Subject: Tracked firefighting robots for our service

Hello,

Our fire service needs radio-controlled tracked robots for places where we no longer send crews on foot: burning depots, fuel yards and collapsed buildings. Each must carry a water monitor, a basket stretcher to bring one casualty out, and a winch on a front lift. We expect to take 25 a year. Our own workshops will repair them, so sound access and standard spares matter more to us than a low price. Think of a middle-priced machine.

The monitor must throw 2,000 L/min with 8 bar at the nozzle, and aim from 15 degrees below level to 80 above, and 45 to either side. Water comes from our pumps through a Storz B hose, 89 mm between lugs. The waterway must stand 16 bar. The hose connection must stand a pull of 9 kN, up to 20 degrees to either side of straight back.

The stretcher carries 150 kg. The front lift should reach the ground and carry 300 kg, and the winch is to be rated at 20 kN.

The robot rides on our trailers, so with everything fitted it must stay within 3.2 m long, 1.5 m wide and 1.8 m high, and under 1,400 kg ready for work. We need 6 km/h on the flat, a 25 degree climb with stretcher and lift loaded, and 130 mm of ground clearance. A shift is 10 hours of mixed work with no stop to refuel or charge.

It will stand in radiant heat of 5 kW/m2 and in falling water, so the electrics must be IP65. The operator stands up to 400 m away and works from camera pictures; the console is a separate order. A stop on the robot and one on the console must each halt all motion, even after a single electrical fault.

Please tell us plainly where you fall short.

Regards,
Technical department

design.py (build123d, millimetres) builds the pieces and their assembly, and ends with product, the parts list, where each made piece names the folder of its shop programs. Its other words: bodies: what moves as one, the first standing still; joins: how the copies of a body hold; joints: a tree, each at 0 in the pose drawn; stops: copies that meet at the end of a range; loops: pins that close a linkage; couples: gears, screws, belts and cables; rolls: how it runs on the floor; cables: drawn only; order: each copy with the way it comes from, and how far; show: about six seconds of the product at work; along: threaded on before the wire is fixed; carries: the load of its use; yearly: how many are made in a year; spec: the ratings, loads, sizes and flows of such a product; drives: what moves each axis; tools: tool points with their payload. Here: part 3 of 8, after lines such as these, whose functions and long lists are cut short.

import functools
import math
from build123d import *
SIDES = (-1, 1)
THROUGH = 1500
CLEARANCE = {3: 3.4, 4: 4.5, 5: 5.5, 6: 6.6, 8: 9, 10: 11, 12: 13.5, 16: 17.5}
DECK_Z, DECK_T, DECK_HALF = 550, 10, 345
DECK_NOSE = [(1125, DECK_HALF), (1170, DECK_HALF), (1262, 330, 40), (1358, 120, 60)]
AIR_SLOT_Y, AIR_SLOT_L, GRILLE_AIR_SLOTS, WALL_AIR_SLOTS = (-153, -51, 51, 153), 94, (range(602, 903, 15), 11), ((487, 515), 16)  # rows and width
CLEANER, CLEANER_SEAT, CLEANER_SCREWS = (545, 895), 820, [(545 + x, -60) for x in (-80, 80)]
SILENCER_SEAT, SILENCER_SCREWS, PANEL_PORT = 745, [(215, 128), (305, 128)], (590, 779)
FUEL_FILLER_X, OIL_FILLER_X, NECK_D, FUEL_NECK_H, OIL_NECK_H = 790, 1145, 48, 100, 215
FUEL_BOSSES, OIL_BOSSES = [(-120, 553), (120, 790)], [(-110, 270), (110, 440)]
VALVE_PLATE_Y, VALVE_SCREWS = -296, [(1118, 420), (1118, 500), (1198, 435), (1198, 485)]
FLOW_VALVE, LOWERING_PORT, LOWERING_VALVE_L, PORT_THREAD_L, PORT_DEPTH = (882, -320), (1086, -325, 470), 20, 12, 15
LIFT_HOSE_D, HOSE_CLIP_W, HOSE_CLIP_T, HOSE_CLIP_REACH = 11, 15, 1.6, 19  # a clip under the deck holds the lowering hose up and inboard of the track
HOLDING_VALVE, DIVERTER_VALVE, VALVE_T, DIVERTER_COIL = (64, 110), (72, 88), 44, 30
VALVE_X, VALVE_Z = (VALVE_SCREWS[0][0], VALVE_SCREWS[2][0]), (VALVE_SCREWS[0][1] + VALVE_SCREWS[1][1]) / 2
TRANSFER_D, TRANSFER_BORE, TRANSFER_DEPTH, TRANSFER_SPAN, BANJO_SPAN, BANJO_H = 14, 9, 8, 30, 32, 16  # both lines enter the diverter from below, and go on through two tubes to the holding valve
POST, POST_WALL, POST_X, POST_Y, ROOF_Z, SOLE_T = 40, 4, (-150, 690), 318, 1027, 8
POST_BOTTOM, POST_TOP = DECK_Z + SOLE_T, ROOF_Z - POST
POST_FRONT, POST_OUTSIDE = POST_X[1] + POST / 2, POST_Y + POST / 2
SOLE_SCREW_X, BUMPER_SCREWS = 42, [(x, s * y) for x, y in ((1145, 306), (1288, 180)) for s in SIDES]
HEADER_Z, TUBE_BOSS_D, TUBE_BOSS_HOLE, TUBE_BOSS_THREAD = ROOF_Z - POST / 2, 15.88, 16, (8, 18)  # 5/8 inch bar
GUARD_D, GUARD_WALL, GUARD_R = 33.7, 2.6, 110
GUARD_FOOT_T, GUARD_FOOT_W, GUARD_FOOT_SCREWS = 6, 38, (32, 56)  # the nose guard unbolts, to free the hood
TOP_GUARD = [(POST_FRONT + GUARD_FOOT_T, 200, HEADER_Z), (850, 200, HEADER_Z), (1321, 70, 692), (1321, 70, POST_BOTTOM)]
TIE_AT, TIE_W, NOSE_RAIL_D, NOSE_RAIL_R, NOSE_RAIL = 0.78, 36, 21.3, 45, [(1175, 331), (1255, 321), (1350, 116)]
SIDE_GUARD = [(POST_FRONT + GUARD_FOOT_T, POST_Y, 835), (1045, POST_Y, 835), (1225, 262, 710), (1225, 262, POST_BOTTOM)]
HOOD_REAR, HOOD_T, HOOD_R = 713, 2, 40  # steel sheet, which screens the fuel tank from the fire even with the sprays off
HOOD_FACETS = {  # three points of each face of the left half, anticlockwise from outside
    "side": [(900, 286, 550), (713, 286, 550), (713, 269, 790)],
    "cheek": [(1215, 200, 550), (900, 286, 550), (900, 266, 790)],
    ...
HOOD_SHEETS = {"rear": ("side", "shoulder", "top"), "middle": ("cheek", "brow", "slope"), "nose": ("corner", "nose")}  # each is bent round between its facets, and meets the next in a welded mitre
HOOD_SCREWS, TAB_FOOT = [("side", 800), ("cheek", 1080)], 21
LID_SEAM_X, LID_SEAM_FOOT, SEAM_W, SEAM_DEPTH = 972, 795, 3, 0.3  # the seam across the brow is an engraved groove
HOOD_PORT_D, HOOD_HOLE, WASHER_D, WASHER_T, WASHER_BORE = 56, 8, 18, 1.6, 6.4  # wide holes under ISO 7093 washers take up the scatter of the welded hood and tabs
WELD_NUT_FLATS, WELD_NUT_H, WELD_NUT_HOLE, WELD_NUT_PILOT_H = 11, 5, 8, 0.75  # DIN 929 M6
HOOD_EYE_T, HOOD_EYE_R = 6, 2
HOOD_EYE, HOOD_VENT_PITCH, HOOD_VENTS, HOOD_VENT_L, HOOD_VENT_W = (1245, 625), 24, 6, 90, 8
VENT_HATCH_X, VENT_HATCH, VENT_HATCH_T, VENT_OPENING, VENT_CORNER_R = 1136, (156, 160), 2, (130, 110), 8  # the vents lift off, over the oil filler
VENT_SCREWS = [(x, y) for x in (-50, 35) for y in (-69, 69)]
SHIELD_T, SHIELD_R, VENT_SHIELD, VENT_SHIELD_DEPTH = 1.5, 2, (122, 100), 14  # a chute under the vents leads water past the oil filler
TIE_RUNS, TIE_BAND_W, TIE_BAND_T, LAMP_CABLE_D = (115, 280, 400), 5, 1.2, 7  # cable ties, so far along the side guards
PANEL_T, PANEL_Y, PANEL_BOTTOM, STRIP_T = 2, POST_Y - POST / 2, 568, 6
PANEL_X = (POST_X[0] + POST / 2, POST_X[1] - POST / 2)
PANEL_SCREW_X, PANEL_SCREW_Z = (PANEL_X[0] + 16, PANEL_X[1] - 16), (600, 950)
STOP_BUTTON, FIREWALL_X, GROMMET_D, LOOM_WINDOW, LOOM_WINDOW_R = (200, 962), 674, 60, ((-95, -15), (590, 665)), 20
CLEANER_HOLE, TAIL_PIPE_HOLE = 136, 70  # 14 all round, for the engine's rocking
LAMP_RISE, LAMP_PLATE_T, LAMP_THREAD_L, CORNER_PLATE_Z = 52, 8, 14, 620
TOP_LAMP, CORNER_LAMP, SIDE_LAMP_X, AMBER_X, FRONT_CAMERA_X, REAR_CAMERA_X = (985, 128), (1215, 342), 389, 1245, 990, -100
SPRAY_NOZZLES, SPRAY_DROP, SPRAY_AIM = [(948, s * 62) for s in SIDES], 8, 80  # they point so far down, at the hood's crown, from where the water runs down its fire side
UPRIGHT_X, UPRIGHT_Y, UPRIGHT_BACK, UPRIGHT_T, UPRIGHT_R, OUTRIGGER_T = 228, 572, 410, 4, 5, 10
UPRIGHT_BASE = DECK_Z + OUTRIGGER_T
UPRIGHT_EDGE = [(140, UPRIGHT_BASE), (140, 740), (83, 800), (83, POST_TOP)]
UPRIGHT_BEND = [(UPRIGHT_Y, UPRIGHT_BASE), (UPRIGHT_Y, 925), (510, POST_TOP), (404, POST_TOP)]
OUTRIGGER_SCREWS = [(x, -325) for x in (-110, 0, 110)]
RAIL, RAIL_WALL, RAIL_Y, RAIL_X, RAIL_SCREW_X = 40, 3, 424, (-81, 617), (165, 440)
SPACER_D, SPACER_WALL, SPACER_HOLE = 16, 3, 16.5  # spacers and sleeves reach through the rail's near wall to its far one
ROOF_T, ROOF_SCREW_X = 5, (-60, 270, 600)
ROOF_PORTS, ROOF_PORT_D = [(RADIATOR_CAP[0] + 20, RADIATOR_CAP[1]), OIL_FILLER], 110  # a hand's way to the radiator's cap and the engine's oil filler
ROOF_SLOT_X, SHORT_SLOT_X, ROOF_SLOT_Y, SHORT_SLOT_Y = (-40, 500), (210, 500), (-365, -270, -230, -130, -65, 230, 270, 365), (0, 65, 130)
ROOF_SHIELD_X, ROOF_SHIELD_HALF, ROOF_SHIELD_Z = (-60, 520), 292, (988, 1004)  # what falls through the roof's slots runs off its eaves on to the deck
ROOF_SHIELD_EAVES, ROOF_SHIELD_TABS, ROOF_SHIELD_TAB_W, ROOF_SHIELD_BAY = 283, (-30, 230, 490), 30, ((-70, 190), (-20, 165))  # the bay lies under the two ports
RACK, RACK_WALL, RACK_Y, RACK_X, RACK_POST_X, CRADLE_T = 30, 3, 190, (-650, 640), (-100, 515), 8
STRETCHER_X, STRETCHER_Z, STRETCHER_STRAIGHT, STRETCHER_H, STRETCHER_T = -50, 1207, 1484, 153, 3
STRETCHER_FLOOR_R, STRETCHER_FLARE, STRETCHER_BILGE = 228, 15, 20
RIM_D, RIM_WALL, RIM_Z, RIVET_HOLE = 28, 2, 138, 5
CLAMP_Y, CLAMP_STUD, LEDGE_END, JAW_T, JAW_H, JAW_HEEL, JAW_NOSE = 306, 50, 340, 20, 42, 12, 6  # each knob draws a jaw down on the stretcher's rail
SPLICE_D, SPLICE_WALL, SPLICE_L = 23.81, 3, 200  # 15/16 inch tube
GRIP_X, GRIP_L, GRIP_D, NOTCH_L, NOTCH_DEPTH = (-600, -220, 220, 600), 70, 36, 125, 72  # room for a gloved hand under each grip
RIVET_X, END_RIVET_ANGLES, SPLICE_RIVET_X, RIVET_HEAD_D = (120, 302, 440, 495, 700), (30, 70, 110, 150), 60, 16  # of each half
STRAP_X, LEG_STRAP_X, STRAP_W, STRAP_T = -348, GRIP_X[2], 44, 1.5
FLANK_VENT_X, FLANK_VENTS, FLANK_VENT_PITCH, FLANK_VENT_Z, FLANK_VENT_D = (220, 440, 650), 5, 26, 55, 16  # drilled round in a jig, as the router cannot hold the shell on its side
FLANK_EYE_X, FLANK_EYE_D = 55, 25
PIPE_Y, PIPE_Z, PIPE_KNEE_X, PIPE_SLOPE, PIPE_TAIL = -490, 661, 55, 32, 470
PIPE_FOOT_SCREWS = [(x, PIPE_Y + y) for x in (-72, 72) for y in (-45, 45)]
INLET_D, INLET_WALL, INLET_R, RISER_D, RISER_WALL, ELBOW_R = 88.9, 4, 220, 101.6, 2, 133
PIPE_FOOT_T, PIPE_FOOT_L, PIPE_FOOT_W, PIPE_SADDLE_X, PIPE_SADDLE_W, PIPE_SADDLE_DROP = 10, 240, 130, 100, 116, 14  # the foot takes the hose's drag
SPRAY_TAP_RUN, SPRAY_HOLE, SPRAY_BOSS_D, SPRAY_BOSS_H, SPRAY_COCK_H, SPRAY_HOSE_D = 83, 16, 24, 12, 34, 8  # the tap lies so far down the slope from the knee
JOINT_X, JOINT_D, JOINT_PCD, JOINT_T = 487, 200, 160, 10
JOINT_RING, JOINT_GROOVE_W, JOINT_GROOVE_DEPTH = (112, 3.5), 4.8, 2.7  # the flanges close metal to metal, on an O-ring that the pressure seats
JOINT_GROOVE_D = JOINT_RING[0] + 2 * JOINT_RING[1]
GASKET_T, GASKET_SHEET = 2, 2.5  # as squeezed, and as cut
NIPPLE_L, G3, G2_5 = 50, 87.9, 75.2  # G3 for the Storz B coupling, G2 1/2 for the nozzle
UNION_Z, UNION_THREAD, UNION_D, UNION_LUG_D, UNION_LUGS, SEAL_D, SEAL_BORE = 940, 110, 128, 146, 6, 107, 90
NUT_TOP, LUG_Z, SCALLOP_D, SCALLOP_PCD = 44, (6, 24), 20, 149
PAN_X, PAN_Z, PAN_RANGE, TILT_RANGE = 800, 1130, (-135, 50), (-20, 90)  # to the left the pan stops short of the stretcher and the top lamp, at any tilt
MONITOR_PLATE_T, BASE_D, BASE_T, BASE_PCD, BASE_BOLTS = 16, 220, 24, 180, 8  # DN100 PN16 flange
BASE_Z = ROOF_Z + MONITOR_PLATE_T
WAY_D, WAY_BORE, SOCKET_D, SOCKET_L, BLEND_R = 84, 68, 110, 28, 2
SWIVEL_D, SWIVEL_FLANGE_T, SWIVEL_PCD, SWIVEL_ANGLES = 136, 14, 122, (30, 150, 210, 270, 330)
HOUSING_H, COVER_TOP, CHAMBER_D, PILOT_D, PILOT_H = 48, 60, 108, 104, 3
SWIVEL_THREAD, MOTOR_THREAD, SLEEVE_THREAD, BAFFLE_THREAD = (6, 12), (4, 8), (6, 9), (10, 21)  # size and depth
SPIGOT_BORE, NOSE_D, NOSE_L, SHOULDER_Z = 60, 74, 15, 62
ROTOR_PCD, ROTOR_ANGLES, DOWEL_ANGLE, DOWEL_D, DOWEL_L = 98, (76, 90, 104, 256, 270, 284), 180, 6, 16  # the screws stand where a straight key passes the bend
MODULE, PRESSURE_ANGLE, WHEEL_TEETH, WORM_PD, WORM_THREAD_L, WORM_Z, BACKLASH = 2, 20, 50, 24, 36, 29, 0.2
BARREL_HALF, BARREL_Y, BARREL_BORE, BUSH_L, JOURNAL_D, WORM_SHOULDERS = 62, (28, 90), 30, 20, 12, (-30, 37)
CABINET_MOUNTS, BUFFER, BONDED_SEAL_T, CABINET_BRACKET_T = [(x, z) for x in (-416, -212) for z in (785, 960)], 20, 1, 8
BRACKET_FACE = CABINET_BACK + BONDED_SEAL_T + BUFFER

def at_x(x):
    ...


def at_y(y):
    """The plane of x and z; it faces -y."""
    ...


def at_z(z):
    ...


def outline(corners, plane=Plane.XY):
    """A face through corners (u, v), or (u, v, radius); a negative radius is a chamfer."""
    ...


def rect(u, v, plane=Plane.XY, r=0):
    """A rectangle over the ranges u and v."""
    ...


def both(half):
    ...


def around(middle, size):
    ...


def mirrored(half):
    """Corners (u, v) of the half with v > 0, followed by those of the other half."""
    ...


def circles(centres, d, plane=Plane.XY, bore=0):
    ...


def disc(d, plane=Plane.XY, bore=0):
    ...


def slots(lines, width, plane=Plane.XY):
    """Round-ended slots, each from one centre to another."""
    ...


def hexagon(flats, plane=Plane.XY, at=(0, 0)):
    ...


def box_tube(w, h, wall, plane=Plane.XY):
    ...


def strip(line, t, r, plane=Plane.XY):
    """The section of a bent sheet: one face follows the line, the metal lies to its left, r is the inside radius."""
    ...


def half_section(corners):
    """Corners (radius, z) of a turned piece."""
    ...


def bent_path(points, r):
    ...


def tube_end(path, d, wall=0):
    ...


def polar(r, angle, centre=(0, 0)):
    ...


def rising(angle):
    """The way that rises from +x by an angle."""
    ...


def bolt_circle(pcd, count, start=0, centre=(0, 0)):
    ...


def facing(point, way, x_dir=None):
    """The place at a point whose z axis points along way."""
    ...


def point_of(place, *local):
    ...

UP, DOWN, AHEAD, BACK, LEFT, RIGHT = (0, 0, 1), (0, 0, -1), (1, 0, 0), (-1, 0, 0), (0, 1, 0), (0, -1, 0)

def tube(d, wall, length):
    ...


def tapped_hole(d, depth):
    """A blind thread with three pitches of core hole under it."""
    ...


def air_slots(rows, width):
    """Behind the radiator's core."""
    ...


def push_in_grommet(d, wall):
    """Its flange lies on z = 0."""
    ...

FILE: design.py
def make_hook():
    """It hangs by its eye, at the origin."""
    bow = bent_path([(0, 0, -13), (0, 0, -28), (0, -22, -48), (0, -10, -78), (0, 22, -74), (0, 26, -46)], 14)
    with BuildPart() as hook:
        extrude(disc(38, Plane.YZ, bore=14), 8, both=True)
        sweep(tube_end(bow, 14), bow)
    return hook.part


TRANSFER_PORTS = [(-VALVE_T / 2, z) for z in around(VALVE_Z, TRANSFER_SPAN)]
TRANSFER_X = (VALVE_X[0] + HOLDING_VALVE[0] / 2 - TRANSFER_DEPTH, VALVE_X[1] - DIVERTER_VALVE[0] / 2 + TRANSFER_DEPTH)


def valve(screws, w, h):
    """A manifold block on the valve plate."""
    with BuildPart() as block:
        extrude(rect(around(screws[0][0], w), around(VALVE_Z, h), Plane.XZ, 3), VALVE_T)
        extrude(circles(screws, CLEARANCE[6], Plane.XZ), VALVE_T, mode=Mode.SUBTRACT)
        extrude(circles(TRANSFER_PORTS, TRANSFER_D, at_x(TRANSFER_X[0])), TRANSFER_X[1] - TRANSFER_X[0], mode=Mode.SUBTRACT)
    return block.part


def make_holding_valve():
    x, y, z = LOWERING_PORT
    with BuildPart() as block:
        add(valve(VALVE_SCREWS[:2], *HOLDING_VALVE))
        for s in SIDES:  # its two cartridges
            extrude(hexagon(22, at_z(VALVE_Z + s * HOLDING_VALVE[1] / 2), (VALVE_X[0], -VALVE_T / 2)), s * 16)
        extrude(circles([(y - VALVE_PLATE_Y, z)], 16, at_x(x)), PORT_DEPTH, mode=Mode.SUBTRACT)
    return block.part


def make_lowering_valve():
    """A cartridge in the holding valve. It meters the oil to the cylinders' rod sides, as the flow valve does that to their piston sides."""
    with BuildPart() as body:
        extrude(hexagon(19), LOWERING_VALVE_L)
        extrude(disc(16), -PORT_THREAD_L)
    return body.part


def make_diverter_valve():
    """At rest it feeds the lift; its coil turns both lines to the couplers."""
    x, (w, h) = VALVE_X[1], DIVERTER_VALVE
    with BuildPart() as block:
        add(valve(VALVE_SCREWS[2:], w, h))
        extrude(circles([(x, -VALVE_T / 2)], DIVERTER_COIL, at_z(VALVE_Z + h / 2)), DIVERTER_COIL)
        extrude([hexagon(19, at_z(VALVE_Z - h / 2), (u, -VALVE_T / 2)).face() for u in around(x, BANJO_SPAN)], -BANJO_H)
        extrude(circles([(-VALVE_T / 2, z) for _, z in VALVE_SCREWS[2:]], 24, at_x(x + w / 2)), 34)  # couplers for other front tools
    return block.part


def make_transfer_tube():
    return tube(TRANSFER_D, (TRANSFER_D - TRANSFER_BORE) / 2, TRANSFER_X[1] - TRANSFER_X[0])


def make_flow_valve():
    with BuildPart() as block:
        extrude(outline([(-45, 0), (45, 0), (45, 62, -14), (-45, 62, -14)], Plane.XZ), 24, both=True)
        extrude(circles([(-18, 28), (22, 28)], 24, at_y(-24)), 10)
        extrude(circles([(-15, 0)], 16, at_z(62)), 18)
        extrude(circles([(-15, 0)], 44, at_z(80)), 16)  # knob
        extrude(circles(bolt_circle(60, 2), 6), 14, mode=Mode.SUBTRACT)
    return block.part


HOSE_CLIP_EYE = (HOSE_CLIP_REACH, LIFT_HOSE_D / 2 + HOSE_CLIP_T)


def make_hose_clip():
    """Its tab lies on z = 0, round the screw; the hose runs along x."""
    with BuildPart() as clip:
        extrude(rect(both(HOSE_CLIP_W / 2), (-HOSE_CLIP_W / 2, HOSE_CLIP_REACH)), HOSE_CLIP_T)
        extrude(circles([HOSE_CLIP_EYE], LIFT_HOSE_D + 2 * HOSE_CLIP_T, Plane.YZ, LIFT_HOSE_D - 0.2), HOSE_CLIP_W / 2, both=True)
        Hole(CLEARANCE[6] / 2)
    return clip.part


# ======================================================================== Guard frame, hood and panels

def post(bosses):
    with BuildPart() as upright:
        extrude(box_tube(POST, POST, POST_WALL, at_z(POST_BOTTOM)), POST_TOP - POST_BOTTOM)
        extrude(circles([(0, z) for z in bosses], TUBE_BOSS_HOLE, Plane.YZ), POST, both=True, mode=Mode.SUBTRACT)
    return upright.part


def make_post():
    return post([SIDE_GUARD[0][2] + d for d in GUARD_FOOT_SCREWS])


def make_rear_post():
    return post(PANEL_SCREW_Z)


def make_header():
    with BuildPart() as header:
        extrude(box_tube(POST, POST, POST_WALL, Plane.XZ), POST_OUTSIDE, both=True)
    return header.part


def make_front_header():
    with BuildPart() as header:
        add(make_header())
        extrude(circles([(s * (TOP_GUARD[0][1] + d), 0) for s in SIDES for d in GUARD_FOOT_SCREWS], TUBE_BOSS_HOLE, Plane.YZ), POST, both=True, mode=Mode.SUBTRACT)
    return header.part


def make_header_stub():
    """It carries the cabinet's bracket, and leaves a way below it for the right panel."""
    with BuildPart() as stub:
        extrude(box_tube(POST, POST, POST_WALL, at_y(-POST_OUTSIDE)), -BRACKET_FACE - CABINET_BRACKET_T - POST_OUTSIDE)
    return stub.part


def make_tube_boss():
    """Welded through a frame tube, it gives a screw solid metal; its tapped end is z = 0."""
    with BuildPart() as boss:
        extrude(disc(TUBE_BOSS_D), -POST)
        add(tapped_hole(*TUBE_BOSS_THREAD), mode=Mode.SUBTRACT)
    return boss.part

def make_guard_foot():
    """The tube stands on its origin, over a vent."""
    with BuildPart() as foot:
        extrude(rect((-GUARD_FOOT_W / 2, GUARD_FOOT_SCREWS[-1] + 14), both(GUARD_FOOT_W / 2), r=5), GUARD_FOOT_T)
        with Locations(*[(x, 0) for x in (0, *GUARD_FOOT_SCREWS)]):
            Hole(CLEARANCE[8] / 2)
    return foot.part


def make_roof_beam():
    """Drilled right through, so that it serves on either side."""
    with BuildPart() as beam:
        extrude(box_tube(POST, POST, POST_WALL, at_x(PANEL_X[0])), PANEL_X[1] - PANEL_X[0])
        extrude(circles([(x, 0) for x in ROOF_SCREW_X], TUBE_BOSS_HOLE), POST, both=True, mode=Mode.SUBTRACT)
        extrude(circles([(x, 0) for x in RAIL_SCREW_X], TUBE_BOSS_HOLE, Plane.XZ), POST, both=True, mode=Mode.SUBTRACT)
    return beam.part


def make_post_sole():
    with BuildPart() as sole:
        extrude(rect(both(SOLE_SCREW_X + 18), both(DECK_HALF - POST_Y), r=8), SOLE_T)
        with Locations((0, 0), *bolt_circle(2 * SOLE_SCREW_X, 2)):  # the middle one vents the post
            Hole(CLEARANCE[10] / 2)
    return sole.part


def make_bumper():
    inner = [(1125, 245), (1228, 214, 20), (1302, 88, 30)]
    feet = [(x, s * y) for x, y, _ in (TOP_GUARD[-1], SIDE_GUARD[-1]) for s in SIDES]
    with BuildPart() as bumper:
        extrude(outline(mirrored(DECK_NOSE) + mirrored(inner)[::-1]), SOLE_T)
        with Locations(*BUMPER_SCREWS, *feet):  # the holes under the tubes vent them
            Hole(CLEARANCE[10] / 2)
    return bumper.part


def guard_line(points, side):
    return [(x, side * y, z) for x, y, z in points]


def guard_tube(points, side):
    path = bent_path(guard_line(points, side), GUARD_R)
    with BuildPart() as guard:
        sweep(tube_end(path, GUARD_D, GUARD_WALL), path)
    return guard.part


def make_right_top_guard():
    return guard_tube(TOP_GUARD, -1)


def make_left_top_guard():
    return guard_tube(TOP_GUARD, 1)


def make_right_side_guard():
    return guard_tube(SIDE_GUARD, -1)


def make_left_side_guard():
    return guard_tube(SIDE_GUARD, 1)


NOSE_RAIL_LINE = [(x, y, POST_BOTTOM + NOSE_RAIL_D / 2) for x, y in mirrored(NOSE_RAIL)]
GUARD_SLOPE = Vector(TOP_GUARD[2]) - Vector(TOP_GUARD[1])
TIE_MIDDLE = Vector(TOP_GUARD[1]) + GUARD_SLOPE * TIE_AT


def make_nose_rail():
    path = bent_path(NOSE_RAIL_LINE, NOSE_RAIL_R)
    with BuildPart() as rail:
        sweep(tube_end(path, NOSE_RAIL_D, GUARD_WALL), path)
    return rail.part


def make_guard_tie():
    """It lies between the top guards; x runs down their slope."""
    taper = GUARD_SLOPE.Y / math.hypot(GUARD_SLOPE.X, GUARD_SLOPE.Z)
    half = TIE_MIDDLE.Y - GUARD_D / 2 * math.hypot(1, taper)
    with BuildPart() as tie:
        extrude(outline(mirrored([(x, half + x * taper) for x in both(TIE_W / 2)])), STRIP_T / 2, both=True)
    return tie.part


def make_corner_plate():
    """The left one; the right one is turned over."""
    x, y = SIDE_GUARD[-1][:2]
    with BuildPart() as plate:
        extrude(outline([(x - 24, y + 2), (x + 24, y + 2), (AMBER_X + 14, y + 50, 10), (AMBER_X + 14, CORNER_LAMP[1] + 22, 8), (x - 30, CORNER_LAMP[1] + 22, 8), (x - 30, y + 50, 10)]), LAMP_PLATE_T / 2, both=True)
        for centre, d in (((x, y), GUARD_D + 0.1), (CORNER_LAMP, CLEARANCE[8]), ((AMBER_X, CORNER_LAMP[1]), 6)):
            with Locations(centre):
                Hole(d / 2)
    return plate.part


def make_lamp_plate():
    with BuildPart() as plate:
        extrude(outline(mirrored([(POST_X[1] - 10, 150, 5), (TOP_LAMP[0] + 25, 150, 15)])), -LAMP_PLATE_T)
        extrude(rect((735, 925), both(110), r=30), -LAMP_PLATE_T, mode=Mode.SUBTRACT)  # way to the fuel filler
        with Locations(*[(TOP_LAMP[0], s * TOP_LAMP[1]) for s in SIDES], (FRONT_CAMERA_X, 0)):
            Hole(CLEARANCE[8] / 2)
        with Locations(*SPRAY_NOZZLES):
            Hole(5)
    return plate.part


def make_spray_nozzle():
    """It hangs from z = 0; the hose comes from behind, and the cone leaves downward."""
    with BuildPart() as nozzle:
        extrude(disc(10), LAMP_PLATE_T)
        extrude(rect(both(10), both(10), r=2), -2 * SPRAY_DROP)
        extrude(circles([(0, -SPRAY_DROP)], 12, Plane.YZ), -24)
        extrude(hexagon(11, Plane((0, 0, -SPRAY_DROP), z_dir=rising(-SPRAY_AIM))), 14)
    return nozzle.part


def guard_cable(along, side):
    """The place on a side guard's axis, so far along it: z runs along the tube, x points at the lamp's cable."""
    path = bent_path(guard_line(SIDE_GUARD, side), GUARD_R)
    way, out = path % (along / path.length), Vector(0, side, -1)
    return facing(path @ (along / path.length), way, out - way * out.dot(way))


def make_cable_tie():
    cable = (GUARD_D + LAMP_CABLE_D) / 2
    with BuildPart() as tie:
        for grow, mode in ((TIE_BAND_T, Mode.ADD), (0, Mode.SUBTRACT)):
            r, small = GUARD_D / 2 + grow, LAMP_CABLE_D / 2 + grow
            flank_angle = math.degrees(math.acos((r - small) / cable))
            with BuildSketch() as loop:
                Circle(r)
                add(circles([(cable, 0)], 2 * small))
                add(outline(mirrored([polar(r, flank_angle), polar(small, flank_angle, (cable, 0))])))
            extrude(loop.sketch, TIE_BAND_W / 2, both=True, mode=mode)
        extrude(rect(both(3), (GUARD_D / 2 + 0.5, GUARD_D / 2 + 5.5)), 4, both=True)  # head
    return tie.part


def make_panel_strip():
    """x points from the post into the opening."""
    with BuildPart() as bar:
        extrude(rect((-20, 30), (POST_BOTTOM + 14, POST_TOP - 14), Plane.XZ, 3), STRIP_T / 2, both=True)
        extrude(circles([(PANEL_SCREW_X[0] - PANEL_X[0], z) for z in PANEL_SCREW_Z], 6, Plane.XZ), STRIP_T, both=True, mode=Mode.SUBTRACT)
    return bar.part


def side_panel(port):
    """Its vents fan out from a point below the deck."""
    vents = [(polar(r, a, (600, 520)), polar(r + 85, a, (600, 520))) for r, angles in ((300, range(112, 150, 4)), (175, range(118, 160, 7))) for a in angles]
    vents += [((x, 700), (x + 50, 900)) for x in range(-80, 80, 26)] + [((x, 850), (x, 930)) for x in (622, 640)]
    with BuildPart() as panel:
        extrude(rect((PANEL_X[0] + 2, PANEL_X[1] - 2), (PANEL_BOTTOM, POST_TOP - 2), Plane.XZ, 6), PANEL_T / 2, both=True)
        extrude(slots(vents, 9, Plane.XZ), PANEL_T, both=True, mode=Mode.SUBTRACT)
        extrude(circles([PANEL_PORT], port, Plane.XZ), PANEL_T, both=True, mode=Mode.SUBTRACT)  # tail pipe on the left, a spare way on the right
        extrude(circles([(x, z) for x in PANEL_SCREW_X for z in PANEL_SCREW_Z], CLEARANCE[6], Plane.XZ), PANEL_T, both=True, mode=Mode.SUBTRACT)
    return panel.part


def make_left_panel():
    return side_panel(TAIL_PIPE_HOLE)


def make_right_panel():
    with BuildPart() as panel:
        add(side_panel(GROMMET_D))
        extrude(circles([CLEANER], CLEANER_HOLE, Plane.XZ), PANEL_T, both=True, mode=Mode.SUBTRACT)
        extrude(rect(*LOOM_WINDOW, Plane.XZ, LOOM_WINDOW_R), PANEL_T, both=True, mode=Mode.SUBTRACT)  # looms from the cabinet
    return panel.part


def make_firewall():
    with BuildPart() as wall:
        extrude(rect(both(PANEL_Y - STRIP_T), (PANEL_BOTTOM, POST_TOP), Plane.YZ), PANEL_T)
        extrude(circles(FUEL_BOSSES[1:], GROMMET_D, Plane.YZ), PANEL_T, mode=Mode.SUBTRACT)  # fuel return; the feed passes underneath
    return wall.part


def make_grommet():
    r = GROMMET_D / 2
    with BuildPart() as grommet:
        revolve(half_section(mirrored([(r - 5, 3.5, 1), (r + 4, 3.5, 1), (r + 4, PANEL_T / 2), (r, PANEL_T / 2)])), Axis.Z)
    return grommet.part


def loom_window(out):
    return rect(*((a - out, b + out) for a, b in LOOM_WINDOW), Plane.XZ, LOOM_WINDOW_R + out)


def make_edge_trim():
    with BuildPart() as trim:
        extrude(loom_window(5), PANEL_T / 2 + 1.5, both=True)
        extrude(loom_window(6), PANEL_T / 2, both=True, mode=Mode.SUBTRACT)
        extrude(loom_window(0), PANEL_T / 2, both=True)
        extrude(loom_window(-2), PANEL_T + 2, both=True, mode=Mode.SUBTRACT)
    return trim.part


def make_rear_grille():
    with BuildPart() as grille:
        extrude(rect(both(POST_OUTSIDE - 4), (PANEL_BOTTOM + 6, POST_TOP + 15), Plane.YZ, 6), -PANEL_T)
        extrude(air_slots(*GRILLE_AIR_SLOTS), -PANEL_T, mode=Mode.SUBTRACT)
        extrude(circles([(s * POST_Y, z) for s in SIDES for z in PANEL_SCREW_Z], CLEARANCE[8], Plane.YZ), -PANEL_T, mode=Mode.SUBTRACT)
        extrude(circles([STOP_BUTTON], 22.3, Plane.YZ), -PANEL_T, mode=Mode.SUBTRACT)
    return grille.part


def make_stop_button():
    with BuildPart() as button:
        revolve(half_section([(0, -13), (11, -13), (11, 0), (14.75, 0), (14.75, 11), (9, 11), (9, 20), (20, 20), (20, 39, 10), (0, 39)]), Axis.Z)
    return button.part


def make_stop_button_nut():
    return tube(29, 3.5, 6)


def make_stop_contacts():
    with BuildPart() as contacts:
        extrude(rect(both(14.75), both(14.75), at_z(-13), 2), -6)
        extrude(rect(both(10), both(19), at_z(-19)), -28)
    return contacts.part


def hood_facet(name, side=1):
    a, b, c = (Vector(x, side * y, z) for x, y, z in HOOD_FACETS[name])
    return Plane(a, z_dir=(b - a).cross(c - a) * side)


def on_hood(name, side, x, z):
    """The place on a flank of the hood at x and z: its z points out, its x lies level."""
    facet = hood_facet(name, side)
    n = facet.z_dir
    y = facet.origin.Y - (n.X * (x - facet.origin.X) + n.Z * (z - facet.origin.Z)) / n.Y
    return facing((x, y, z), n, Vector(UP).cross(n))


@functools.cache
def hood_form(sheet, inset):
    """The body that one of the hood's sheets wraps, so far under the skin; it runs on past the sheet's edges."""
    facets = [hood_facet(name, s) for name in HOOD_SHEETS[sheet] for s in SIDES if s > 0 or abs(hood_facet(name).z_dir.Y) > 1e-6]
    with BuildPart() as form:
        extrude(rect((500, 1400), both(400), at_z(DECK_Z - 30)), 500)
        for facet in facets:
            split(bisect_by=facet.offset(-HOOD_R), keep=Keep.BOTTOM)
        offset(amount=HOOD_R - inset, kind=Kind.ARC)
    return form.part


def hood_sheet(sheet):
    """Its edges are cut square, and it touches the next sheet along their inner corners."""
    inside = hood_form(sheet, HOOD_T).shell()
    with BuildPart() as room:
        extrude(rect((HOOD_REAR, 1400), both(400), at_z(DECK_Z + 1)), 500)
        for name in HOOD_SHEETS:
            add(hood_form(name, HOOD_T), mode=Mode.INTERSECT)
    with BuildPart() as plate:
        thicken(room.faces().filter_by(lambda face: inside.distance_to(face.center()) < 1e-3), HOOD_T)
    return plate.part


def tab_height(name):
    """Of the screw in a tab that leans with its facet and stands on the deck."""
    lean = hood_facet(name).z_dir.Z
    return DECK_Z + TAB_FOOT * math.sqrt(1 - lean**2) + (HOOD_T + STRIP_T) * lean


HOOD_SCREW_PLACES = [on_hood(name, s, x, tab_height(name)) for s in SIDES for name, x in HOOD_SCREWS]
HOOD_EYE_PLACES = [on_hood("corner", s, *HOOD_EYE) for s in SIDES]


def hood_height(x):
    """Along its middle."""
    return min(facet.origin.Z - facet.z_dir.X * (x - facet.origin.X) / facet.z_dir.Z for facet in map(hood_facet, ("slope", "top")))


VENT = facing((VENT_HATCH_X, 0, hood_height(VENT_HATCH_X)), hood_facet("slope").z_dir, Vector(LEFT).cross(hood_facet("slope").z_dir))
VENT_SCREW_PLACES = [VENT * Pos(*centre) for centre in VENT_SCREWS]


def make_hood_rear():
    with BuildPart() as rear:
        add(hood_sheet("rear"))
        extrude(disc(HOOD_PORT_D, Plane((FUEL_FILLER_X, 0, hood_height(FUEL_FILLER_X)), z_dir=hood_facet("top").z_dir)), 2 * HOOD_T, both=True, mode=Mode.SUBTRACT)
        for place in HOOD_SCREW_PLACES[::2]:
            extrude(disc(HOOD_HOLE, Plane(place)), 2 * HOOD_T, both=True, mode=Mode.SUBTRACT)
    return rear.part


def hood_blank():
    """The middle sheet without its groove."""
    with BuildPart() as blank:
        add(hood_sheet("middle"))
        extrude(rect(*(both(size / 2) for size in VENT_OPENING), Plane(VENT), VENT_CORNER_R), 2 * HOOD_T, both=True, mode=Mode.SUBTRACT)
        for places, d in ((HOOD_SCREW_PLACES[1::2], HOOD_HOLE), (VENT_SCREW_PLACES, WELD_NUT_HOLE)):
            for place in places:
                extrude(disc(d, Plane(place)), 2 * HOOD_T, both=True, mode=Mode.SUBTRACT)
    return blank.part


def lid_seam_window():
    return rect(both(400), (LID_SEAM_FOOT, ROOF_Z), at_x(LID_SEAM_X))


def make_hood():
    with BuildPart() as groove:
        extrude(lid_seam_window(), SEAM_W / 2, both=True)
        add(hood_form("middle", SEAM_DEPTH), mode=Mode.SUBTRACT)
    with BuildPart() as hood:
        add(hood_blank())
        add(groove.part, mode=Mode.SUBTRACT)
    return hood.part


def make_hood_nose():
    return hood_sheet("nose")


def make_vent_hatch():
    with BuildPart() as hatch:
        extrude(rect(*(both(size / 2) for size in VENT_HATCH), r=12), VENT_HATCH_T)
        with BuildSketch(), GridLocations(HOOD_VENT_PITCH, 0, HOOD_VENTS, 1):
            SlotOverall(HOOD_VENT_L, HOOD_VENT_W, rotation=90)
        extrude(amount=VENT_HATCH_T, mode=Mode.SUBTRACT)
        with Locations(*VENT_SCREWS):
            Hole(CLEARANCE[6] / 2)
    return hatch.part


def make_vent_shield():
    half = VENT_SHIELD[1] / 2
    with BuildPart() as shield:
        extrude(strip([(-half, 0), (-half, -VENT_SHIELD_DEPTH), (half, -VENT_SHIELD_DEPTH), (half, 0)], SHIELD_T, SHIELD_R, Plane.YZ), VENT_SHIELD[0] / 2, both=True)
    return shield.part


def make_weld_nut():
    with BuildPart() as nut:
        extrude(hexagon(WELD_NUT_FLATS), WELD_NUT_H)
        extrude(disc(WELD_NUT_HOLE - 0.1), -WELD_NUT_PILOT_H)
        Hole(3)
    return nut.part


def make_hood_washer():
    with BuildPart() as washer:
        extrude(disc(WASHER_D, bore=WASHER_BORE), WASHER_T)
    return washer.part


def make_hood_tab():
    """The screw's hole is its origin; it stands on the deck."""
    with BuildPart() as tab:
        extrude(outline([(-20, -TAB_FOOT), (20, -TAB_FOOT), (20, 16, 6), (-20, 16, 6)]), -STRIP_T)
        Hole(3)
    return tab.part


def hood_eye_blank():
    with BuildPart() as blank:
        extrude(outline([(-22, 38, 10), (20, 24, 12), (24, -38, 10), (-20, -26, 12)]), HOOD_EYE_T)
    return blank.part


def make_hood_eye():
    with BuildPart() as eye:
        add(hood_eye_blank())
        fillet(eye.faces().sort_by(Axis.Z)[-1].edges(), HOOD_EYE_R)
    return eye.part


def make_lamp():
    """It stands on z = 0 and shines along x."""
    with BuildPart() as lamp:
        extrude(rect(both(14), both(16), r=4), 16)
        extrude(rect(both(39), around(LAMP_RISE, 78), at_x(-8), 9), 44)
        extrude(rect(both(33), around(LAMP_RISE, 66), at_x(-8), 9), -26)
        extrude(slots([((y, LAMP_RISE - 40), (y, LAMP_RISE + 40)) for y in range(-24, 25, 12)], 5, at_x(-34)), 16, mode=Mode.SUBTRACT)  # cooling fins
        extrude(rect(both(26), around(LAMP_RISE, 60), at_x(36), 5), -4, mode=Mode.SUBTRACT)
        extrude(disc(8), LAMP_THREAD_L, mode=Mode.SUBTRACT)
    return lamp.part


def make_lamp_lens():
    with BuildPart() as lens:
        extrude(rect(both(26), around(LAMP_RISE, 60), at_x(36), 5), -4)
        extrude(circles([(y, LAMP_RISE + z) for y in (-12, 12) for z in (-19, 0, 19)], 17, at_x(36)), -2.5, mode=Mode.SUBTRACT)
    return lens.part


def make_amber_marker():
    with BuildPart() as lamp:
        extrude(rect(both(13), both(30), r=10), -26)
        fillet(lamp.faces().sort_by(Axis.Z)[0].edges(), 6)
        extrude(disc(6), LAMP_PLATE_T)
    return lamp.part


def make_camera():
    """It stands on z = 0 and looks along x."""
    with BuildPart() as camera:
        extrude(rect(both(33), (0, 62), at_x(-55), 8), 110)
        extrude(outline([(-33, 40), (-33, 62, 8), (33, 62, 8), (33, 40), (30, 40), (30, 59, 5), (-30, 59, 5), (-30, 40)], at_x(55)), 12)  # visor
        extrude(circles([(0, 30)], 36, at_x(55)), -4, mode=Mode.SUBTRACT)
        extrude(disc(8), LAMP_THREAD_L, mode=Mode.SUBTRACT)
    return camera.part


# ======================================================================== Uprights, rails, rack and stretcher

def make_outrigger():
    with BuildPart() as plate:
        extrude(rect(both(UPRIGHT_EDGE[0][0] + 8), (-UPRIGHT_Y - 6, -PANEL_Y - 6), r=8), OUTRIGGER_T)
        with Locations(*OUTRIGGER_SCREWS, *PIPE_FOOT_SCREWS):
            Hole(CLEARANCE[10] / 2)
    return plate.part


def make_upright_face():
    edge = [(x, z) for x, z in UPRIGHT_EDGE] + [(-x, z) for x, z in UPRIGHT_EDGE[::-1]]
    with BuildPart() as face:
        extrude(strip([(-y, z) for y, z in UPRIGHT_BEND[::-1]], UPRIGHT_T, UPRIGHT_R, Plane.YZ), 200, both=True)
        extrude(outline(edge, Plane.XZ), THROUGH, mode=Mode.INTERSECT)
        extrude(circles([(0, -RAIL_Y)], CLEARANCE[8], at_z(POST_TOP)), -UPRIGHT_T, mode=Mode.SUBTRACT)
    return face.part


def make_front_cheek():
    inner = UPRIGHT_Y - UPRIGHT_T
    side = [(-inner, UPRIGHT_BASE), (-UPRIGHT_BACK, UPRIGHT_BASE), (-UPRIGHT_BACK, POST_TOP - UPRIGHT_T), (-508, POST_TOP - UPRIGHT_T, 8), (-inner, 923, 8)]
    with BuildPart() as cheek:
        extrude(strip(UPRIGHT_EDGE, UPRIGHT_T, UPRIGHT_R, Plane.XZ), THROUGH)
        extrude(outline(side, Plane.YZ), 200, mode=Mode.INTERSECT)
        extrude(slots([((PIPE_Y, PIPE_Z - 5), (0, PIPE_Z - 5))], INLET_D + 17, Plane.YZ), 200, mode=Mode.SUBTRACT)  # the feed pipe goes in from inboard
    return cheek.part


def make_rear_cheek():
    with BuildPart() as cheek:
        add(mirror(make_front_cheek(), Plane.YZ, mode=Mode.PRIVATE))
    return cheek.part


def rail(side):
    across, down = [(x, 0) for x in RAIL_SCREW_X], [(UPRIGHT_X, 0), (SIDE_LAMP_X, 0)]
    with BuildPart() as bar:
        extrude(box_tube(RAIL, RAIL, RAIL_WALL, at_x(RAIL_X[0])), RAIL_X[1] - RAIL_X[0])
        for centres, plane, way in ((across, Plane.XZ, side), (down, Plane.XY, -1)):
            extrude(circles(centres, SPACER_HOLE, plane), way * RAIL, mode=Mode.SUBTRACT)
            extrude(circles(centres, CLEARANCE[8], plane), -way * RAIL, mode=Mode.SUBTRACT)
    return bar.part


def make_right_rail():
    return rail(-1)


def make_left_rail():
    return rail(1)


def make_rail_spacer():
    return tube(SPACER_D, SPACER_WALL, RAIL_Y + RAIL / 2 - RAIL_WALL - POST_OUTSIDE)


def make_rail_sleeve():
    return tube(SPACER_D, SPACER_WALL, RAIL - RAIL_WALL)


def make_roof():
    with BuildPart() as roof:
        extrude(rect((POST_X[0] - POST / 2, PANEL_X[1] - 3), both(RAIL_Y - RAIL / 2), r=15), ROOF_T)
        extrude(slots([[(x, y) for x in ends] for ends, rows in ((ROOF_SLOT_X, ROOF_SLOT_Y), (SHORT_SLOT_X, SHORT_SLOT_Y)) for y in rows], 16), ROOF_T, mode=Mode.SUBTRACT)  # lashing slots and vents
        extrude(circles(ROOF_PORTS, ROOF_PORT_D), ROOF_T, mode=Mode.SUBTRACT)
        with Locations(*[(x, s * POST_Y) for x in ROOF_SCREW_X for s in SIDES], *[(x, s * RACK_Y) for x in RACK_POST_X for s in SIDES], (REAR_CAMERA_X, 0)):
            Hole(CLEARANCE[8] / 2)
    return roof.part


def make_roof_shield():
    """A shallow gable that hangs from the roof by its tabs."""
    (rear, front), (eaves, ridge), half = ROOF_SHIELD_X, ROOF_SHIELD_Z, ROOF_SHIELD_HALF
    with BuildPart() as shield:
        extrude(strip([(-half, ROOF_Z), (-half, eaves), (0, ridge), (half, eaves), (half, ROOF_Z)], SHIELD_T, SHIELD_R, at_x(rear)), front - rear)
        with BuildSketch(at_z(ROOF_Z)):
            add(rect(ROOF_SHIELD_X, both(ROOF_SHIELD_EAVES)))
            add([rect(around(x, ROOF_SHIELD_TAB_W), both(half)) for x in ROOF_SHIELD_TABS])
            add(rect(*ROOF_SHIELD_BAY), mode=Mode.SUBTRACT)
        extrude(amount=-POST, mode=Mode.INTERSECT)
    return shield.part


def make_roof_plug():
    with BuildPart() as plug:
        add(push_in_grommet(ROOF_PORT_D, ROOF_T))
        extrude(disc(ROOF_PORT_D), 3)
        extrude(rect(both(25), both(3), at_z(3), 2), 12)  # pull tab
    return plug.part


def rack_bar(length):
    with BuildPart() as bar:
        extrude(box_tube(RACK, RACK, RACK_WALL), length)
    return bar.part


def make_rack_post():
    return rack_bar(STRETCHER_Z - RACK - ROOF_Z - ROOF_T)


def make_rack_runner():
    return rack_bar(RACK_X[1] - RACK_X[0])


def make_rack_rung():
    return rack_bar(2 * RACK_Y - RACK)


def flank(z, out=0):
    """Half the stretcher's width at a height above its floor, so far outside its wall."""
    return STRETCHER_FLOOR_R + z * math.tan(math.radians(STRETCHER_FLARE)) + out / math.cos(math.radians(STRETCHER_FLARE))


def on_flank(x, side, z):
    """The place on the stretcher's wall, in the stretcher's coordinates; its z points out."""
    way = polar(1, -STRETCHER_FLARE)
    return facing((x, side * flank(z), z), (0, side * way[0], way[1]), (side, 0, 0))


RIM_Y, RIM_AXIS_Z = point_of(on_flank(0, 1, RIM_Z), 0, 0, RIM_D / 2)[1:]
LEDGE_Z = RIM_AXIS_Z - RIM_D / 2


def make_cradle():
    """The left one; y and z are the stretcher's, whose rail lies on its ledge."""
    with BuildPart() as cradle:
        extrude(strip([(LEDGE_END, LEDGE_Z), (flank(LEDGE_Z), LEDGE_Z), (flank(-RACK), -RACK), (RACK_Y - RACK / 2, -RACK)], CRADLE_T, 15, Plane.YZ), 20, both=True)
        extrude(circles([(0, CLAMP_Y)], CLEARANCE[8], at_z(LEDGE_Z)), -CRADLE_T, mode=Mode.SUBTRACT)
    return cradle.part


def clamp_jaw_blank():
    """It stands on its heel and seats on the rail, clear of the shell, wherever the stretcher lies; slackened by two turns, it swings aside on the knob's stud."""
    nose, heel, top = RIM_Y - JAW_NOSE, LEDGE_END - 2, LEDGE_Z + JAW_H
    under = RIM_AXIS_Z + math.sqrt((RIM_D / 2) ** 2 - JAW_NOSE**2) + 0.1
    with BuildPart() as jaw:
        extrude(outline([(heel - JAW_HEEL, under, 3), (heel - JAW_HEEL, LEDGE_Z), (heel, LEDGE_Z), (heel, top, -10), (nose, top, 8), (nose, under)], Plane.YZ), JAW_T / 2, both=True)
        extrude(circles([(RIM_Y, RIM_AXIS_Z)], RIM_D, Plane.YZ), JAW_T, both=True, mode=Mode.SUBTRACT)
    return jaw.part


def make_clamp_jaw():
    with BuildPart() as jaw:
        add(clamp_jaw_blank())
        extrude(circles([(0, CLAMP_Y)], 8, at_z(LEDGE_Z)), JAW_H, mode=Mode.SUBTRACT)
    return jaw.part


def stretcher_body(inset, top):
    """The basket less an inset, from its floor up to a height."""
    section = outline([(0, inset), (flank(inset, -inset), inset, STRETCHER_BILGE - inset), (flank(top, -inset), top), (0, top)], at_x(STRETCHER_STRAIGHT / 2))
    with BuildPart() as body:
        revolve(section, Axis((STRETCHER_STRAIGHT / 2, 0, 0), DOWN), 180)
        extrude(section, STRETCHER_STRAIGHT, dir=BACK)
        add(Rot(0, 0, 180) * body.part)
    return body.part


NOTCHES = [(x, NOTCH_L, NOTCH_DEPTH) for x in GRIP_X] + [(STRAP_X, STRAP_W + 8, 32)]
FRONT_RIVETS = [on_flank(x, s, RIM_Z) for x in RIVET_X for s in SIDES] + [Pos(STRETCHER_STRAIGHT / 2) * Rot(0, 0, -angle) * on_flank(0, 1, RIM_Z) for angle in END_RIVET_ANGLES]
FRONT_SPLICE_RIVETS = [on_flank(SPLICE_RIVET_X, s, RIM_Z) for s in SIDES]
RIVET_PLACES, SPLICE_RIVET_PLACES = ([Rot(0, 0, turn) * place for turn in (0, 180) for place in places] for places in (FRONT_RIVETS, FRONT_SPLICE_RIVETS))
FLANK_VENT_PLACES = [on_flank(end * x + FLANK_VENT_PITCH * (k - (FLANK_VENTS - 1) / 2), s, FLANK_VENT_Z) for s in SIDES for end in SIDES for x in FLANK_VENT_X for k in range(FLANK_VENTS)]
FLANK_EYE_PLACES = [on_flank(x, s, FLANK_VENT_Z) for s in SIDES for x in both(FLANK_EYE_X)]
SHELL_HOLES = (FLANK_VENT_PLACES, FLANK_VENT_D), (FLANK_EYE_PLACES, FLANK_EYE_D), (RIVET_PLACES + SPLICE_RIVET_PLACES, RIVET_HOLE)


def make_stretcher_shell():
    with BuildPart() as shell:
        add(stretcher_body(0, STRETCHER_H))
        add(stretcher_body(STRETCHER_T, STRETCHER_H + 1), mode=Mode.SUBTRACT)
        for x, length, depth in NOTCHES:  # hand holes under the rail, and a way for the strap; square corners
            extrude(rect(around(x, length), (STRETCHER_H - depth, STRETCHER_H + 20), Plane.XZ), 400, both=True, mode=Mode.SUBTRACT)
        extrude([disc(d, Plane(place)).face() for places, d in SHELL_HOLES for place in places], STRETCHER_T + 1, both=True, mode=Mode.SUBTRACT)
    return shell.part


def make_stretcher_rail():
    """The front half; the rear half is the same, turned round."""
    end = STRETCHER_STRAIGHT / 2
    with BuildLine() as path:
        Line((0.5, -RIM_Y, RIM_AXIS_Z), (end, -RIM_Y, RIM_AXIS_Z))
        ThreePointArc((end, -RIM_Y, RIM_AXIS_Z), (end + RIM_Y, 0, RIM_AXIS_Z), (end, RIM_Y, RIM_AXIS_Z))
        Line((end, RIM_Y, RIM_AXIS_Z), (0.5, RIM_Y, RIM_AXIS_Z))
    with BuildPart() as rail:
        sweep(tube_end(path.wire(), RIM_D, RIM_WALL), path.wire())
        extrude([disc(RIVET_HOLE, Plane(place)).face() for place in FRONT_RIVETS + FRONT_SPLICE_RIVETS], RIM_WALL + 2, both=True, mode=Mode.SUBTRACT)
    return rail.part


def make_rail_splice():
    """x points at the shell."""
    with BuildPart() as splice:
        extrude(disc(SPLICE_D, bore=SPLICE_D - 2 * SPLICE_WALL), SPLICE_L / 2, both=True)
        extrude(circles([(0, z) for z in both(SPLICE_RIVET_X)], RIVET_HOLE, Plane.YZ), SPLICE_D, mode=Mode.SUBTRACT)
    return splice.part


def make_grip():
    return tube(GRIP_D, (GRIP_D - RIM_D) / 2 - 0.05, GRIP_L)


def blind_rivet(walls):
    """As set; its wide head lies on z = 0, and spreads the load in the plastic."""
    grip, head = walls + 0.6, RIVET_HEAD_D / 2
    with BuildPart() as rivet:
        revolve(half_section([(1.3, 1.8), (head, 0.8), (head, 0.15), (2.4, 0), (2.4, -grip), (3.5, -grip - 0.5), (3.5, -grip - 2.7), (1.3, -grip - 3.7)]), Axis.Z)
    return rivet.part


def make_clamp_knob():
    with BuildPart() as knob:
        extrude(disc(8), -CLAMP_STUD)
        extrude(disc(18), 12)
        extrude(disc(44, at_z(12)), 12)
        extrude(circles(bolt_circle(50, 5), 16, at_z(12)), 12, mode=Mode.SUBTRACT)
    return knob.part


def casualty_strap(d):
    """Across the basket, looped round both rails where they are d thick; z = 0 is their level."""
    r = d / 2 + STRAP_T
    with BuildPart() as strap:
        extrude(rect(both(RIM_Y), (d / 2, r), Plane.YZ), STRAP_W / 2, both=True)
        extrude(circles([(y, 0) for y in both(RIM_Y)], 2 * r, Plane.YZ, d), STRAP_W / 2, both=True)
        extrude(rect(both(STRAP_W / 2 + 5), both(35), at_z(r - 6), 5), 12)  # buckle
    return strap.part


def make_strap():
    edge = -RIM_Y - RIM_D / 2 - STRAP_T
    with BuildPart() as strap:
        add(casualty_strap(RIM_D))
        extrude(rect((edge - 0.5, edge + 1), (-130, 0), Plane.YZ), STRAP_W / 2, both=True)  # the free end
    return strap.part


# ======================================================================== Feed pipe

PIPE_START = polar(PIPE_TAIL, 180 + PIPE_SLOPE, (PIPE_KNEE_X, PIPE_Z))
INLET_LINE = [(PIPE_START[0], 0, PIPE_START[1]), (PIPE_KNEE_X, 0, PIPE_Z), (JOINT_X - 3, 0, PIPE_Z)]
JOINT_HOLES = bolt_circle(JOINT_PCD, 4)

SPRAY_TAP = facing((PIPE_KNEE_X, 0, PIPE_Z), rising(90 + PIPE_SLOPE), rising(PIPE_SLOPE)) * Pos(-SPRAY_TAP_RUN, 0, INLET_D / 2)


def make_inlet_pipe():
    path = bent_path(INLET_LINE, INLET_R)
    with BuildPart() as pipe:
        sweep(tube_end(path, INLET_D, INLET_WALL), path)
        extrude(disc(SPRAY_HOLE, Plane(SPRAY_TAP)), 2 * INLET_WALL, both=True, mode=Mode.SUBTRACT)
    return pipe.part


def make_spray_boss():
    spigot, r = SPRAY_HOLE / 2 - 0.1, SPRAY_BOSS_D / 2
    with BuildPart() as boss:
        revolve(half_section([(5, -INLET_WALL), (spigot, -INLET_WALL), (spigot, 0), (r, 0), (r, SPRAY_BOSS_H, -0.5), (5, SPRAY_BOSS_H)]), Axis.Z)
    return boss.part


SPRAY_OUTLETS = [(22, y, SPRAY_COCK_H - 10) for y in both(7)]


def make_spray_cock():
    """It stands on z = 0; its two hoses leave along x."""
    with BuildPart() as valve:
        extrude(disc(10), -10)
        extrude(hexagon(19), 8)
        extrude(rect(both(12), both(14), at_z(8), 3), SPRAY_COCK_H - 8)
        extrude(circles([outlet[1:] for outlet in SPRAY_OUTLETS], 12, Plane.YZ), SPRAY_OUTLETS[0][0])
        extrude(circles([(0, 20)], 8, Plane.XZ), 22)
        extrude(rect((-42, 7), around(20, 14), at_y(-22), 5), 4)  # lever
    return valve.part


def make_inlet_nipple():
    r = G3 / 2
    with BuildPart() as nipple:
        revolve(half_section([(38, 0), (INLET_D / 2, 0), (INLET_D / 2, 10), (48, 10), (48, 20), (r - 2, 20), (r - 2, 26), (r, 26), (r, NIPPLE_L, -1.5), (38, NIPPLE_L)]), Axis.Z)
    return nipple.part


def make_hose_coupling():
    """Storz B, 89 between the lugs."""
    with BuildPart() as coupling:
        revolve(half_section([(G3 / 2, 20), (52, 20, -2), (52, 52), (60, 60), (66, 60), (66, 72), (63, 72), (63, 92, 3), (56, 92), (56, 80), (38, 80), (38, 92), (32.5, 92), (32.5, NIPPLE_L), (G3 / 2, NIPPLE_L)]), Axis.Z)
        for s in SIDES:
            extrude(rect(sorted((s * 44.5, s * 53)), both(14), at_z(80)), 28)
    return coupling.part


def pipe_flange(bore, t, hole=CLEARANCE[12]):
    with BuildPart() as flange:
        extrude(disc(JOINT_D, bore=bore), t)
        with Locations(*JOINT_HOLES):
            Hole(hole / 2)
    return flange.part


def make_inlet_flange():
    with BuildPart() as flange:
        add(pipe_flange(INLET_D + 0.4, JOINT_T))
        extrude(disc(JOINT_GROOVE_D, at_z(JOINT_T), JOINT_GROOVE_D - 2 * JOINT_GROOVE_W), -JOINT_GROOVE_DEPTH, mode=Mode.SUBTRACT)
    return flange.part


def make_riser_flange():
    return pipe_flange(RISER_D + 0.4, JOINT_T)


def make_pipe_foot():
    with BuildPart() as foot:
        extrude(rect(both(PIPE_FOOT_L / 2), around(PIPE_Y, PIPE_FOOT_W), r=8), PIPE_FOOT_T)
        with Locations(*PIPE_FOOT_SCREWS):
            Hole(5)
    return foot.part


def make_pipe_saddle():
    with BuildPart() as saddle:
        extrude(rect(around(PIPE_Y, PIPE_SADDLE_W), (UPRIGHT_BASE + PIPE_FOOT_T, PIPE_Z - PIPE_SADDLE_DROP), Plane.YZ), PIPE_FOOT_T / 2, both=True)
        extrude(circles([(PIPE_Y, PIPE_Z)], INLET_D, Plane.YZ), PIPE_FOOT_T, both=True, mode=Mode.SUBTRACT)
    return saddle.part


def make_pipe_keel():
    with BuildPart() as keel:
        extrude(rect(both(PIPE_SADDLE_X - PIPE_FOOT_T / 2), (UPRIGHT_BASE + PIPE_FOOT_T, PIPE_Z - INLET_D / 2), at_y(PIPE_Y)), PIPE_FOOT_T / 2, both=True)
    return keel.part


def make_riser_pipe():
    return tube(RISER_D, RISER_WALL, PAN_X - ELBOW_R - JOINT_X - 3)


def make_weld_elbow():
    with BuildPart() as elbow:
        revolve(disc(RISER_D, Plane.YZ, RISER_D - 2 * RISER_WALL), Axis((0, 0, ELBOW_R), RIGHT), 90)
    return elbow.part


def make_ferrule():
    low = PIPE_Z + ELBOW_R - UNION_Z
    with BuildPart() as ferrule:
        revolve(half_section([(47, low), (RISER_D / 2, low), (RISER_D / 2, -10), (SEAL_D / 2, -10), (SEAL_D / 2, 0), (47, 0)]), Axis.Z)
    return ferrule.part


def make_union_nut():
    r, thread = UNION_D / 2, UNION_THREAD / 2
    with BuildPart() as nut:
        revolve(half_section([(RISER_D / 2 + 0.3, -24), (r, -24, -2), (r, LUG_Z[0]), *[(UNION_LUG_D / 2, z) for z in LUG_Z], (r, LUG_Z[1]), (r, NUT_TOP, -2), (thread, NUT_TOP), (thread, -2), (thread + 0.5, -2), (thread + 0.5, -10), (RISER_D / 2 + 0.3, -10)]), Axis.Z)
        extrude(circles(bolt_circle(SCALLOP_PCD, UNION_LUGS), SCALLOP_D), NUT_TOP, mode=Mode.SUBTRACT)  # for the hook spanner
    return nut.part


def make_riser_stub():
    low, r = UNION_Z + GASKET_T - BASE_Z, UNION_THREAD / 2
    with BuildPart() as stub:
        revolve(half_section([(SEAL_BORE / 2, low), (r, low, -1.5), (r, low + 46), (r - 2, low + 46), (r - 2, low + 52), (r, low + 52), (r, 0), (62, 0), (62, 8, -0.5), (SEAL_BORE / 2, 8)]), Axis.Z)
    return stub.part


def make_union_gasket():
    return tube(SEAL_D, (SEAL_D - SEAL_BORE) / 2, GASKET_SHEET)


BASE_HOLES = bolt_circle(BASE_PCD, BASE_BOLTS, 180 / BASE_BOLTS)


def make_monitor_plate():
    """Its origin lies on the pan axis."""
    rear, inboard = POST_X[1] - POST / 2 - PAN_X, -165 - PIPE_Y
    with BuildPart() as plate:
        extrude(outline([(rear, inboard, 8), (rear, -115, 90), (115, -115, 110), (115, 60, 100), (40, inboard, 20)]), -MONITOR_PLATE_T)
        Hole(UNION_THREAD / 2 + 0.3)
        with Locations(*BASE_HOLES):
            Hole(8)
    return plate.part


# ======================================================================== Monitor

SWIVEL_HOLES = [polar(SWIVEL_PCD / 2, a) for a in SWIVEL_ANGLES]
ROTOR_HOLES, DOWEL_HOLE = [polar(ROTOR_PCD / 2, a) for a in ROTOR_ANGLES], polar(ROTOR_PCD / 2, DOWEL_ANGLE)
SOCKET_BORE = NOSE_D + 0.3  # the nose runs clear of it, wherever the pilots let housing and cover sit
SEAL_SEAT = [(SOCKET_BORE / 2, -NOSE_L - 1), (SOCKET_BORE / 2, -PILOT_H, -1), (PILOT_D / 2, -PILOT_H), (PILOT_D / 2, 0)]


def make_monitor_base():
    low = BASE_Z - PAN_Z
    with BuildPart() as base:
        revolve(half_section([(62.1, low), (BASE_D / 2, low, -1), (BASE_D / 2, low + BASE_T, -1), (SWIVEL_D / 2, low + BASE_T, 2), (SWIVEL_D / 2, 0), *SEAL_SEAT[::-1], (WAY_BORE / 2, -NOSE_L - 1),
                              (WAY_BORE / 2, -40), (SEAL_BORE / 2, low + 10), (62.1, low + 10)]), Axis.Z)
        with Locations(*BASE_HOLES):
            Hole(9)
        add([Pos(*hole) * tapped_hole(*SWIVEL_THREAD) for hole in SWIVEL_HOLES], mode=Mode.SUBTRACT)
    return base.part


def housing_plan():
    with BuildSketch() as plan:
        Circle(SWIVEL_D / 2)
        add(outline([(-BARREL_HALF, BARREL_Y[0] - 8), (BARREL_HALF, BARREL_Y[0] - 8), (BARREL_HALF, BARREL_Y[1], 3), (-BARREL_HALF, BARREL_Y[1], 3)]))
        fillet(plan.vertices().filter_by_position(Axis.Y, BARREL_Y[0] - 2, BARREL_Y[0] + 2), 12)
    return plan.sketch


NIPPLE_PLACE = facing((0, BARREL_Y[1], WORM_Z), LEFT)
